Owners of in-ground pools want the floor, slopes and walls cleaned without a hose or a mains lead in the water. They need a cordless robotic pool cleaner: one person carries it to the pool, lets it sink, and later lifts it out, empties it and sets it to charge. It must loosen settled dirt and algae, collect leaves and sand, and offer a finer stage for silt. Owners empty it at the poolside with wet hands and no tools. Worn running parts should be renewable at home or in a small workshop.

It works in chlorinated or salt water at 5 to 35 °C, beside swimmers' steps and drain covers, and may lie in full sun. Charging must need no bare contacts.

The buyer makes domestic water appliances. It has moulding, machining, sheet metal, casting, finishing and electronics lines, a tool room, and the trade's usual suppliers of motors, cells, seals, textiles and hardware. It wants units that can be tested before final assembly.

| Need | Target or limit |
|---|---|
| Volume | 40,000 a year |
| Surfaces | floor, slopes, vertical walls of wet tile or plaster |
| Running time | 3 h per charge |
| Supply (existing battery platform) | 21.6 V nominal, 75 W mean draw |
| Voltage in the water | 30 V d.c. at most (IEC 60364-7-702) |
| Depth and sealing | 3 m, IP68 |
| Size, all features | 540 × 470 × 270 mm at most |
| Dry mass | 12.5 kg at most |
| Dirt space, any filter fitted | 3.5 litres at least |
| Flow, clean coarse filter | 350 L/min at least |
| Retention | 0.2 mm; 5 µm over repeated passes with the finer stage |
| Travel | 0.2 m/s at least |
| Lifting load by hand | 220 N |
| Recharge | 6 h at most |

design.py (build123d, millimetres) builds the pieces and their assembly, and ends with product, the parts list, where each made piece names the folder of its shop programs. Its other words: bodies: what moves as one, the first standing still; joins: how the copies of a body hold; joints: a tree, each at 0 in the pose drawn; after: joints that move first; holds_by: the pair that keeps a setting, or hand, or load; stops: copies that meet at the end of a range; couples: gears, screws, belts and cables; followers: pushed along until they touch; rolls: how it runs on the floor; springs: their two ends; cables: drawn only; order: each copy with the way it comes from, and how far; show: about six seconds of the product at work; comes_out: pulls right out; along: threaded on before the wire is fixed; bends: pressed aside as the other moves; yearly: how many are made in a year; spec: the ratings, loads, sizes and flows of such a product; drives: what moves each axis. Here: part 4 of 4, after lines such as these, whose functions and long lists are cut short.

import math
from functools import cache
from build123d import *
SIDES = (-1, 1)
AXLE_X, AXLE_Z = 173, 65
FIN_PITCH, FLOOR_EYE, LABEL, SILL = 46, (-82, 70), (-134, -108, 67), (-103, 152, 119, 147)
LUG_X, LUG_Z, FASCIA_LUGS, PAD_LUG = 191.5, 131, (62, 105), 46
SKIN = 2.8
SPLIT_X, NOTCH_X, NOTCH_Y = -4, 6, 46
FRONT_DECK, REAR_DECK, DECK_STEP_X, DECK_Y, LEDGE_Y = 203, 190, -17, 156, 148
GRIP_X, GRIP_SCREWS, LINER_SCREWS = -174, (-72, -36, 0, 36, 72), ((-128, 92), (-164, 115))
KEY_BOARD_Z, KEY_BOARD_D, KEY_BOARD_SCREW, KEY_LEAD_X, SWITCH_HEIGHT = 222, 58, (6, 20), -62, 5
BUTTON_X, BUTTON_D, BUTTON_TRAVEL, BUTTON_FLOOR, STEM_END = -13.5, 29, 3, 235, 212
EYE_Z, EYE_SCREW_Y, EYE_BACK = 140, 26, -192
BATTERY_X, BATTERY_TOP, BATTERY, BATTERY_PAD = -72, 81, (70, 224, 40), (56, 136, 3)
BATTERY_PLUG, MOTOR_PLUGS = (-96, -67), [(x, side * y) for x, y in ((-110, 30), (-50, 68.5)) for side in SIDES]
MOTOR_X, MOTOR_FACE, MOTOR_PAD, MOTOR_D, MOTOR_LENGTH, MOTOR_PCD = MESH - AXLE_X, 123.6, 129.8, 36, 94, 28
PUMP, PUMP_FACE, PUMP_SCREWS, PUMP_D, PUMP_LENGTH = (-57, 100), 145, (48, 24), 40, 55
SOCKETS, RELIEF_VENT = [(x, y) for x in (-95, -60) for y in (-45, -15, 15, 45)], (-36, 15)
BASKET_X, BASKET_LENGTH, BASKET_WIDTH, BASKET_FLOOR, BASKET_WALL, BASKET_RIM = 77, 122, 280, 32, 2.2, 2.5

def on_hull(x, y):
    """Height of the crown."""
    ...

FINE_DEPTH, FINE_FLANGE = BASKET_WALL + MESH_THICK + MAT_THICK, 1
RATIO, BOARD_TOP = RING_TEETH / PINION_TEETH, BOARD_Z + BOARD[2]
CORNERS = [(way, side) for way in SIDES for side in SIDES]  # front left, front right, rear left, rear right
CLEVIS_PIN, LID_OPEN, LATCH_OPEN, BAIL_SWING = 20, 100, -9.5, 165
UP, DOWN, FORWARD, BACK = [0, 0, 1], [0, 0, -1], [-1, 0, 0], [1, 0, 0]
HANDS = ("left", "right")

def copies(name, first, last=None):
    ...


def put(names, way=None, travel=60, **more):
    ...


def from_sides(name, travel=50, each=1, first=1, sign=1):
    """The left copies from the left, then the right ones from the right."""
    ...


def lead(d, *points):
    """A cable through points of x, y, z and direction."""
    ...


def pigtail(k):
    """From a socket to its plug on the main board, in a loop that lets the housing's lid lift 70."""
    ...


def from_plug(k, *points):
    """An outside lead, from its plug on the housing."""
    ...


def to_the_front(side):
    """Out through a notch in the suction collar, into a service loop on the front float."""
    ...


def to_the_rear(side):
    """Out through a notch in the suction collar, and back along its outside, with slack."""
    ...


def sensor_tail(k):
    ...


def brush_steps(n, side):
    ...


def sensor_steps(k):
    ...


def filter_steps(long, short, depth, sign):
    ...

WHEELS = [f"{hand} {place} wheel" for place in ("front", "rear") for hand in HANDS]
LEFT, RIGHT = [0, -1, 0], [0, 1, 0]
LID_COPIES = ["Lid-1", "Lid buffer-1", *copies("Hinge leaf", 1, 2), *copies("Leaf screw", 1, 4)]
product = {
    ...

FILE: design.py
    "drives": [
        *({"joint": WHEELS[k], "by": [f"Drive motor-{k + 1}", f"Drive motor shaft-{k + 1}"], "rated": 3, "peak": 7, "speed": 210} for k in range(2)),
        *({"joint": f"{hand} pump", "by": [f"Pump motor-{n}", f"Pump motor shaft-{n}"], "rated": 0.095, "peak": 0.15, "speed": 16800} for n, hand in enumerate(HANDS, 1)),
    ],
    "rolls": {"along": FORWARD, "wheels": [[name, f"Wheel-{k + 1}"] for k, name in enumerate(WHEELS)]},
    # Rails: VBAT, 21.6 V (25.2 V full), from the pack through J1 of the main board, an 8 A fuse and the main switch Q1; +5V, 1 A, and +3V3, 0.4 A, from its regulators;
    # +3V3_OUT, 0.15 A, from a current-limited regulator of its own, for all that lies outside the housing.
    # Drive motors: bridges U5 and U6, 0.9 A rated, held to 2.1 A by a shunt and comparator each; plugs J3 and J4 carry their phases and Hall sensors.
    # Pump motors: bridges U7 and U8, 1.6 A rated, held to 2.5 A; plugs J5 and J6, likewise.
    # Through the sockets, on +3V3_OUT: side sensors J7, J10 and J11, front sensor J8, floor sensors J9 and J13, key board J12; the charging coil, 25.2 V 2.5 A, on J2.
    # There is no brake, fan or stop button. The power key turns Q1 on and the controller holds it; at the next long press, or when the pumps run in air, it lets go, and all is off. Two mode keys choose the cleaning path and time.
    "cables": [
        lead(4, (BATTERY_PLUG[0], -102, BATTERY_TOP, UP), (BATTERY_PLUG[0], -83, 113, RIGHT), (*BATTERY_PLUG, BOARD_TOP, DOWN)),
        *(lead(3.5, (MOTOR_X, side * (MOTOR_FACE - MOTOR_LENGTH), AXLE_Z, [0, -side, 0]), (MOTOR_X - 8, side * 14, 82, UP), (MOTOR_X + 8, side * 22, 111, [1, side * 0.5, 0]), (*plug, BOARD_TOP, DOWN))
          for side, plug in zip(SIDES, MOTOR_PLUGS[:2])),
        *(lead(3.5, (PUMP[0] - PUMP_D / 2, side * PUMP[1], 96, FORWARD), (-91, side * 85, 104, [0, -side, 0.4]), (-68, side * 69, 113, BACK), (*plug, BOARD_TOP, DOWN))
          for side, plug in zip(SIDES, MOTOR_PLUGS[2:])),
        *(pigtail(k) for k in range(len(SOCKETS))),
        from_plug(0, *to_the_front(-1), sensor_tail(0)), from_plug(3, *to_the_front(1), sensor_tail(2)),
        from_plug(4, *to_the_rear(-1), (106, -158, 173, [1, 0, 0.8]), (130, -152.5, 182, [0.8, 0.6, -0.05]), (140, -141.5, 169.5, [0.1, 0, -1]), sensor_tail(1)),
        from_plug(7, *to_the_rear(1), (128, 157, 146, [1, 0, -0.1]), (151, 137, 144.5, [0.4, -1, 0]), (171, 50, 144.5, [0.35, -1, 0]), (178.8, 28, 142.5, [0.15, -1, -0.35]), (179.3, 13.5, 134.5, [0.15, -1, -0.45]), (LUG_X, 0, LUG_Z, BACK)),
        from_plug(5, (-46, -15, 176, BACK), (-20, -14, 172, [1, 0, -0.3]), (-9, -10, 157, DOWN), (-22, -4, 144, FORWARD), (-48, 0, 146, [-1, 0, 0.2]), (KEY_LEAD_X, 0, 164, UP), (KEY_LEAD_X, 0, 180, UP), (KEY_LEAD_X, 0, KEY_BOARD_Z, UP)),
        from_plug(1, (-87.5, -7.5, 173, [1, 1, 0]), (-80, 0, 161, DOWN), (-80, 0, 149, DOWN), (-94, 0, 135, FORWARD), (-172, 0, 135, FORWARD), (EYE_BACK + 9, 0, 135, FORWARD)),
        from_plug(2, (-80, 25, 176, [1, 0.4, 0]), (-36, 30, 174, BACK), (3, 32, 140, DOWN), (3, 58, 48, DOWN), (-18, 58, 26, FORWARD), (-62, 47, 26, FORWARD), (FLOOR_EYE[0], FLOOR_EYE[1] - 7, 26, RIGHT)),
        from_plug(6, (-45, 15, 176, BACK), (-14, 6, 174, [1, -0.4, -0.3]), (4, -20, 135, [0, -0.4, -1]), (3, -58, 48, DOWN), (-18, -58, 26, FORWARD), (-62, -47, 26, FORWARD), (FLOOR_EYE[0], 7 - FLOOR_EYE[1], 26, LEFT)),
    ],
    "order": [
        {"group": "housing lid", "steps": [
            put("Housing lid-1"), put(copies("Pump seal", 1, 2), UP, 15), put([*copies("Socket ring", 1, 8), "Gland ring-1"], UP, 15),
            put([*copies("Lead socket", 1, 7), "Coil socket-1", "Relief vent-1"], UP, 30), put([*copies("Socket nut", 1, 8), "Gland nut-1"], DOWN, 25),
            *(put([f"Pump motor-{n}", f"Pump motor shaft-{n}"], DOWN, 100) for n in (1, 2)), put(copies("Pump screw", 1, 8), DOWN, 70)]},
        *({"group": f"drive {n}", "steps": [put([f"Drive motor-{n}", f"Drive motor shaft-{n}"]), put(f"Motor shim-{n}", [0, side, 0], 30)]} for n, side in enumerate(SIDES, 1)),
        {"group": "tray", "steps": [put("Battery tray-1"), put("Battery pad-1", DOWN, 15)]},
        {"group": "pack", "steps": [put("Battery-1"), *from_sides("Battery end pad", 15)]},
        {"group": "motor unit", "steps": [
            put("Housing base-1"), *from_sides("Drive seal", 15),
            *(put(f"@drive {n}", path=[[0, -side * 22, 0], [0, 0, 90]]) for n, side in enumerate(SIDES, 1)),
            *from_sides("Screw O-ring", 15, 4), *from_sides("Motor screw", 20, 4), put("@pack", UP, 90), put("@tray", UP), put(copies("Tray screw", 1, 3), UP),
            put("Main board-1", UP), put(copies("Board screw", 1, 4), UP), put("Housing gasket-1", UP, 15), put("@housing lid", UP), put(copies("Flange screw", 1, 14), UP),
            put(copies("Hub washer", 1, 2), UP, 25), put("Left impeller-1, Right impeller-1", UP, 30), put(copies("Impeller washer", 1, 2), UP, 15), put(copies("Impeller nut", 1, 2), UP, 15)]},
        {"group": "nose", "steps": [put("Fascia-1"), put("Handle trim-1", FORWARD, 40), put("Front sensor-1", BACK, 50), put(copies("Front sensor screw", 1, 2), BACK, 40)]},
        {"group": "panel back", "steps": [put("Panel back-1"), put("Gland ring-2", DOWN, 15), put("Cable gland-1", DOWN, 30), put("Gland nut-2", UP, 25)]},
        {"group": "controls", "steps": [put("Control panel-1"), put("Light guide-1", DOWN, 45), put(["Power key-1", *copies("Mode key", 1, 2)], DOWN, 45), put("Key board-1", DOWN, 30), put(copies("Key board screw", 1, 2), DOWN, 40), put("@panel back", DOWN, 25)]},
        {"group": "top", "steps": [
            put("Top panel-1"), put("Lid button-1", UP, 40), put("Button washer-1", DOWN, 30), put("Button screw-1", DOWN, 40), put("Left grille-1, Right grille-1", DOWN), put("@controls", DOWN)]},
        {"group": "latch", "steps": [put("Latch block-1"), put("Latch-1", UP, 20), put("Pivot pin-3", RIGHT, 25)]},
        *(brush_steps(n, side) for n, (way, side) in enumerate(CORNERS, 1)),
        *({"group": f"brush {n}", "steps": [put(f"Brush hanger-{n}"), put(f"@brush half {2 * n - 1}", LEFT, 30), put(f"@brush half {2 * n}", RIGHT, 30)]} for n in (1, 2)),
        {"group": "fine filter", "steps": [put("Fine filter frame-1"), *filter_steps("Long filter mat", "Short filter mat", FINE_DEPTH, 1)]},
        {"group": "basket", "steps": [
            put("Basket-1"), *({"put": step["put"], "path": [[3 * v for v in step["from"]], [0, 0, 170]]} for step in filter_steps("Long mesh", "Short mesh", BASKET_WALL, -1)),
            put("Inlet flap-1", UP, 160), put("Flap bar-1", UP, 160), put(copies("Flap screw", 1, 2), UP, 160), put("@fine filter", UP, 175), put("Basket cover-1", UP, 25), put("Basket handle-1", UP, 20), *from_sides("Handle pin", 20)]},
        {"group": "lid", "steps": [put("Lid-1"), put("Lid buffer-1", DOWN, 30), put(copies("Hinge leaf", 1, 2), DOWN), put(copies("Leaf screw", 1, 4), DOWN)]},
        {"group": "upper body", "steps": [
            put("Shell-1"), put("Front deck seal-1, Rear deck seal-1", DOWN, 110), *(step for k in (1, 2, 3) for step in sensor_steps(k)), put("Latch spring-1", UP), put("@latch", UP), put(copies("Hinge block", 1, 2), UP), put(copies("Block screw", 1, 6), DOWN, 90),
            put(copies("Impeller guard", 1, 2), UP, 20), put("@top", UP), put("Handle grip-1", DOWN, 90), put(copies("Grip screw", 1, 5), DOWN, 110), put("Handle liner-1", DOWN, 90), put(copies("Deck screw", 1, 8), DOWN, 110),
            put(copies("Liner screw", 1, 2), DOWN, 110), put("Rear lip-1", UP, 30), put(copies("Lip screw", 1, 3), DOWN, 110)]},
        *({"group": f"track {n}", "steps": [put(f"Track-{n}"), put([f"Wheel-{n}", f"Wheel-{n + 2}"], [0, side, 0], 50)]} for n, side in enumerate(SIDES, 1)),
        *({"group": f"cover {n}", "steps": [put(f"Side cover-{n}"), put(f"Side float-{n}", [0, -side, 0], 30)]} for n, side in enumerate(SIDES, 1)),
        put("Chassis-1"), *from_sides("Pinion bush", 25, 3), put("Inlet gasket-1", UP, 120), put(copies("Drain flap", 1, 4), DOWN, 20), put(copies("Floor sensor", 1, 2), UP, 180), put(copies("Floor sensor screw", 1, 4), UP, 180),
        put("@nose", FORWARD), put("Charging coil-1", UP, 70), put("Charging pad-1", BACK, 50), put(copies("Lug screw", 1, 4), path=[[30, 0, 0], [0, 0, 90]]),
        put(copies("Lug screw", 5, 6), path=[[-30, 0, 0], [0, 0, 90]]), put("@motor unit", UP, 200), put(copies("Housing screw", 1, 3), DOWN),
        put([*copies("Collar side seal", 1, 2), *copies("Collar end seal", 1, 2)], UP, 90), put("Suction collar-1", UP, 110), put("Front float-1, Rear float-1", UP, 90),
        # The upper body is held over the chassis, on its service loops, while its four leads are plugged in
        put([*copies("Lead plug", 1, 7), "Coil plug-1"], UP, 20), put("@upper body", UP, 130), put(copies("Shell screw", 1, 4), DOWN, 220),
        put("@brush 1", DOWN, 90), put("@brush 2", DOWN, 90), put(copies("Hanger screw", 1, 4), DOWN, 30),
        *from_sides("Motor pinion", 70), *from_sides("Brush pinion", 70), *from_sides("Brush pinion", 70, first=3), put("@track 1", LEFT, 50), put("@track 2", RIGHT, 50),
        *from_sides("Wheel cap"), *from_sides("Wheel cap", first=3), *from_sides("Axle screw", first=3), put("@cover 1", LEFT, 70), put("@cover 2", RIGHT, 70), *from_sides("Axle screw"),
        *from_sides("Ring", 20), *from_sides("Centre disc", 25), put("@basket", UP, 220), put("@lid", UP, 70, turn={"at": [NOTCH_X, 0, on_hull(NOTCH_X, 0)], "axis": LEFT, "angle": 8}),
        *(put(f"Pivot pin-{n}", path=[[0, -side * 28, 0], [0, 0, 50]], aside={copy: [0, 0, 120] for copy in LID_COPIES}) for n, side in enumerate(SIDES, 1)),
    ],
    "show": [
        {"move": {"roll": 330, "left pump": 2880, "right pump": -2880}, "seconds": 2.5, "steady": True},
        {"move": {"button": BUTTON_TRAVEL}, "seconds": 0.3}, {"move": {"lid": LID_OPEN}, "seconds": 1}, {"move": {"basket handle": 90}, "seconds": 0.5},
        {"move": {"basket": 170}, "seconds": 1.2}, {"move": {"basket": 0}, "seconds": 1}, {"move": {"basket handle": 0}, "seconds": 0.4},
        {"move": {"lid": 0}, "seconds": 0.8}, {"move": {"button": 0}, "seconds": 0.3},
    ],
    "spec": {"size": [487, 420, 245], "grams": 11000, "volts": 21.6, "watts": 75, "ip": 68, "run_hours": 3, "depth_m": 3, "use": "outdoor, wet",
             "loads": [{"on": "Handle grip-1", "newtons": 220, "way": UP, "at": [GRIP_X, 0, FRONT_DECK - SKIN]}]},
}
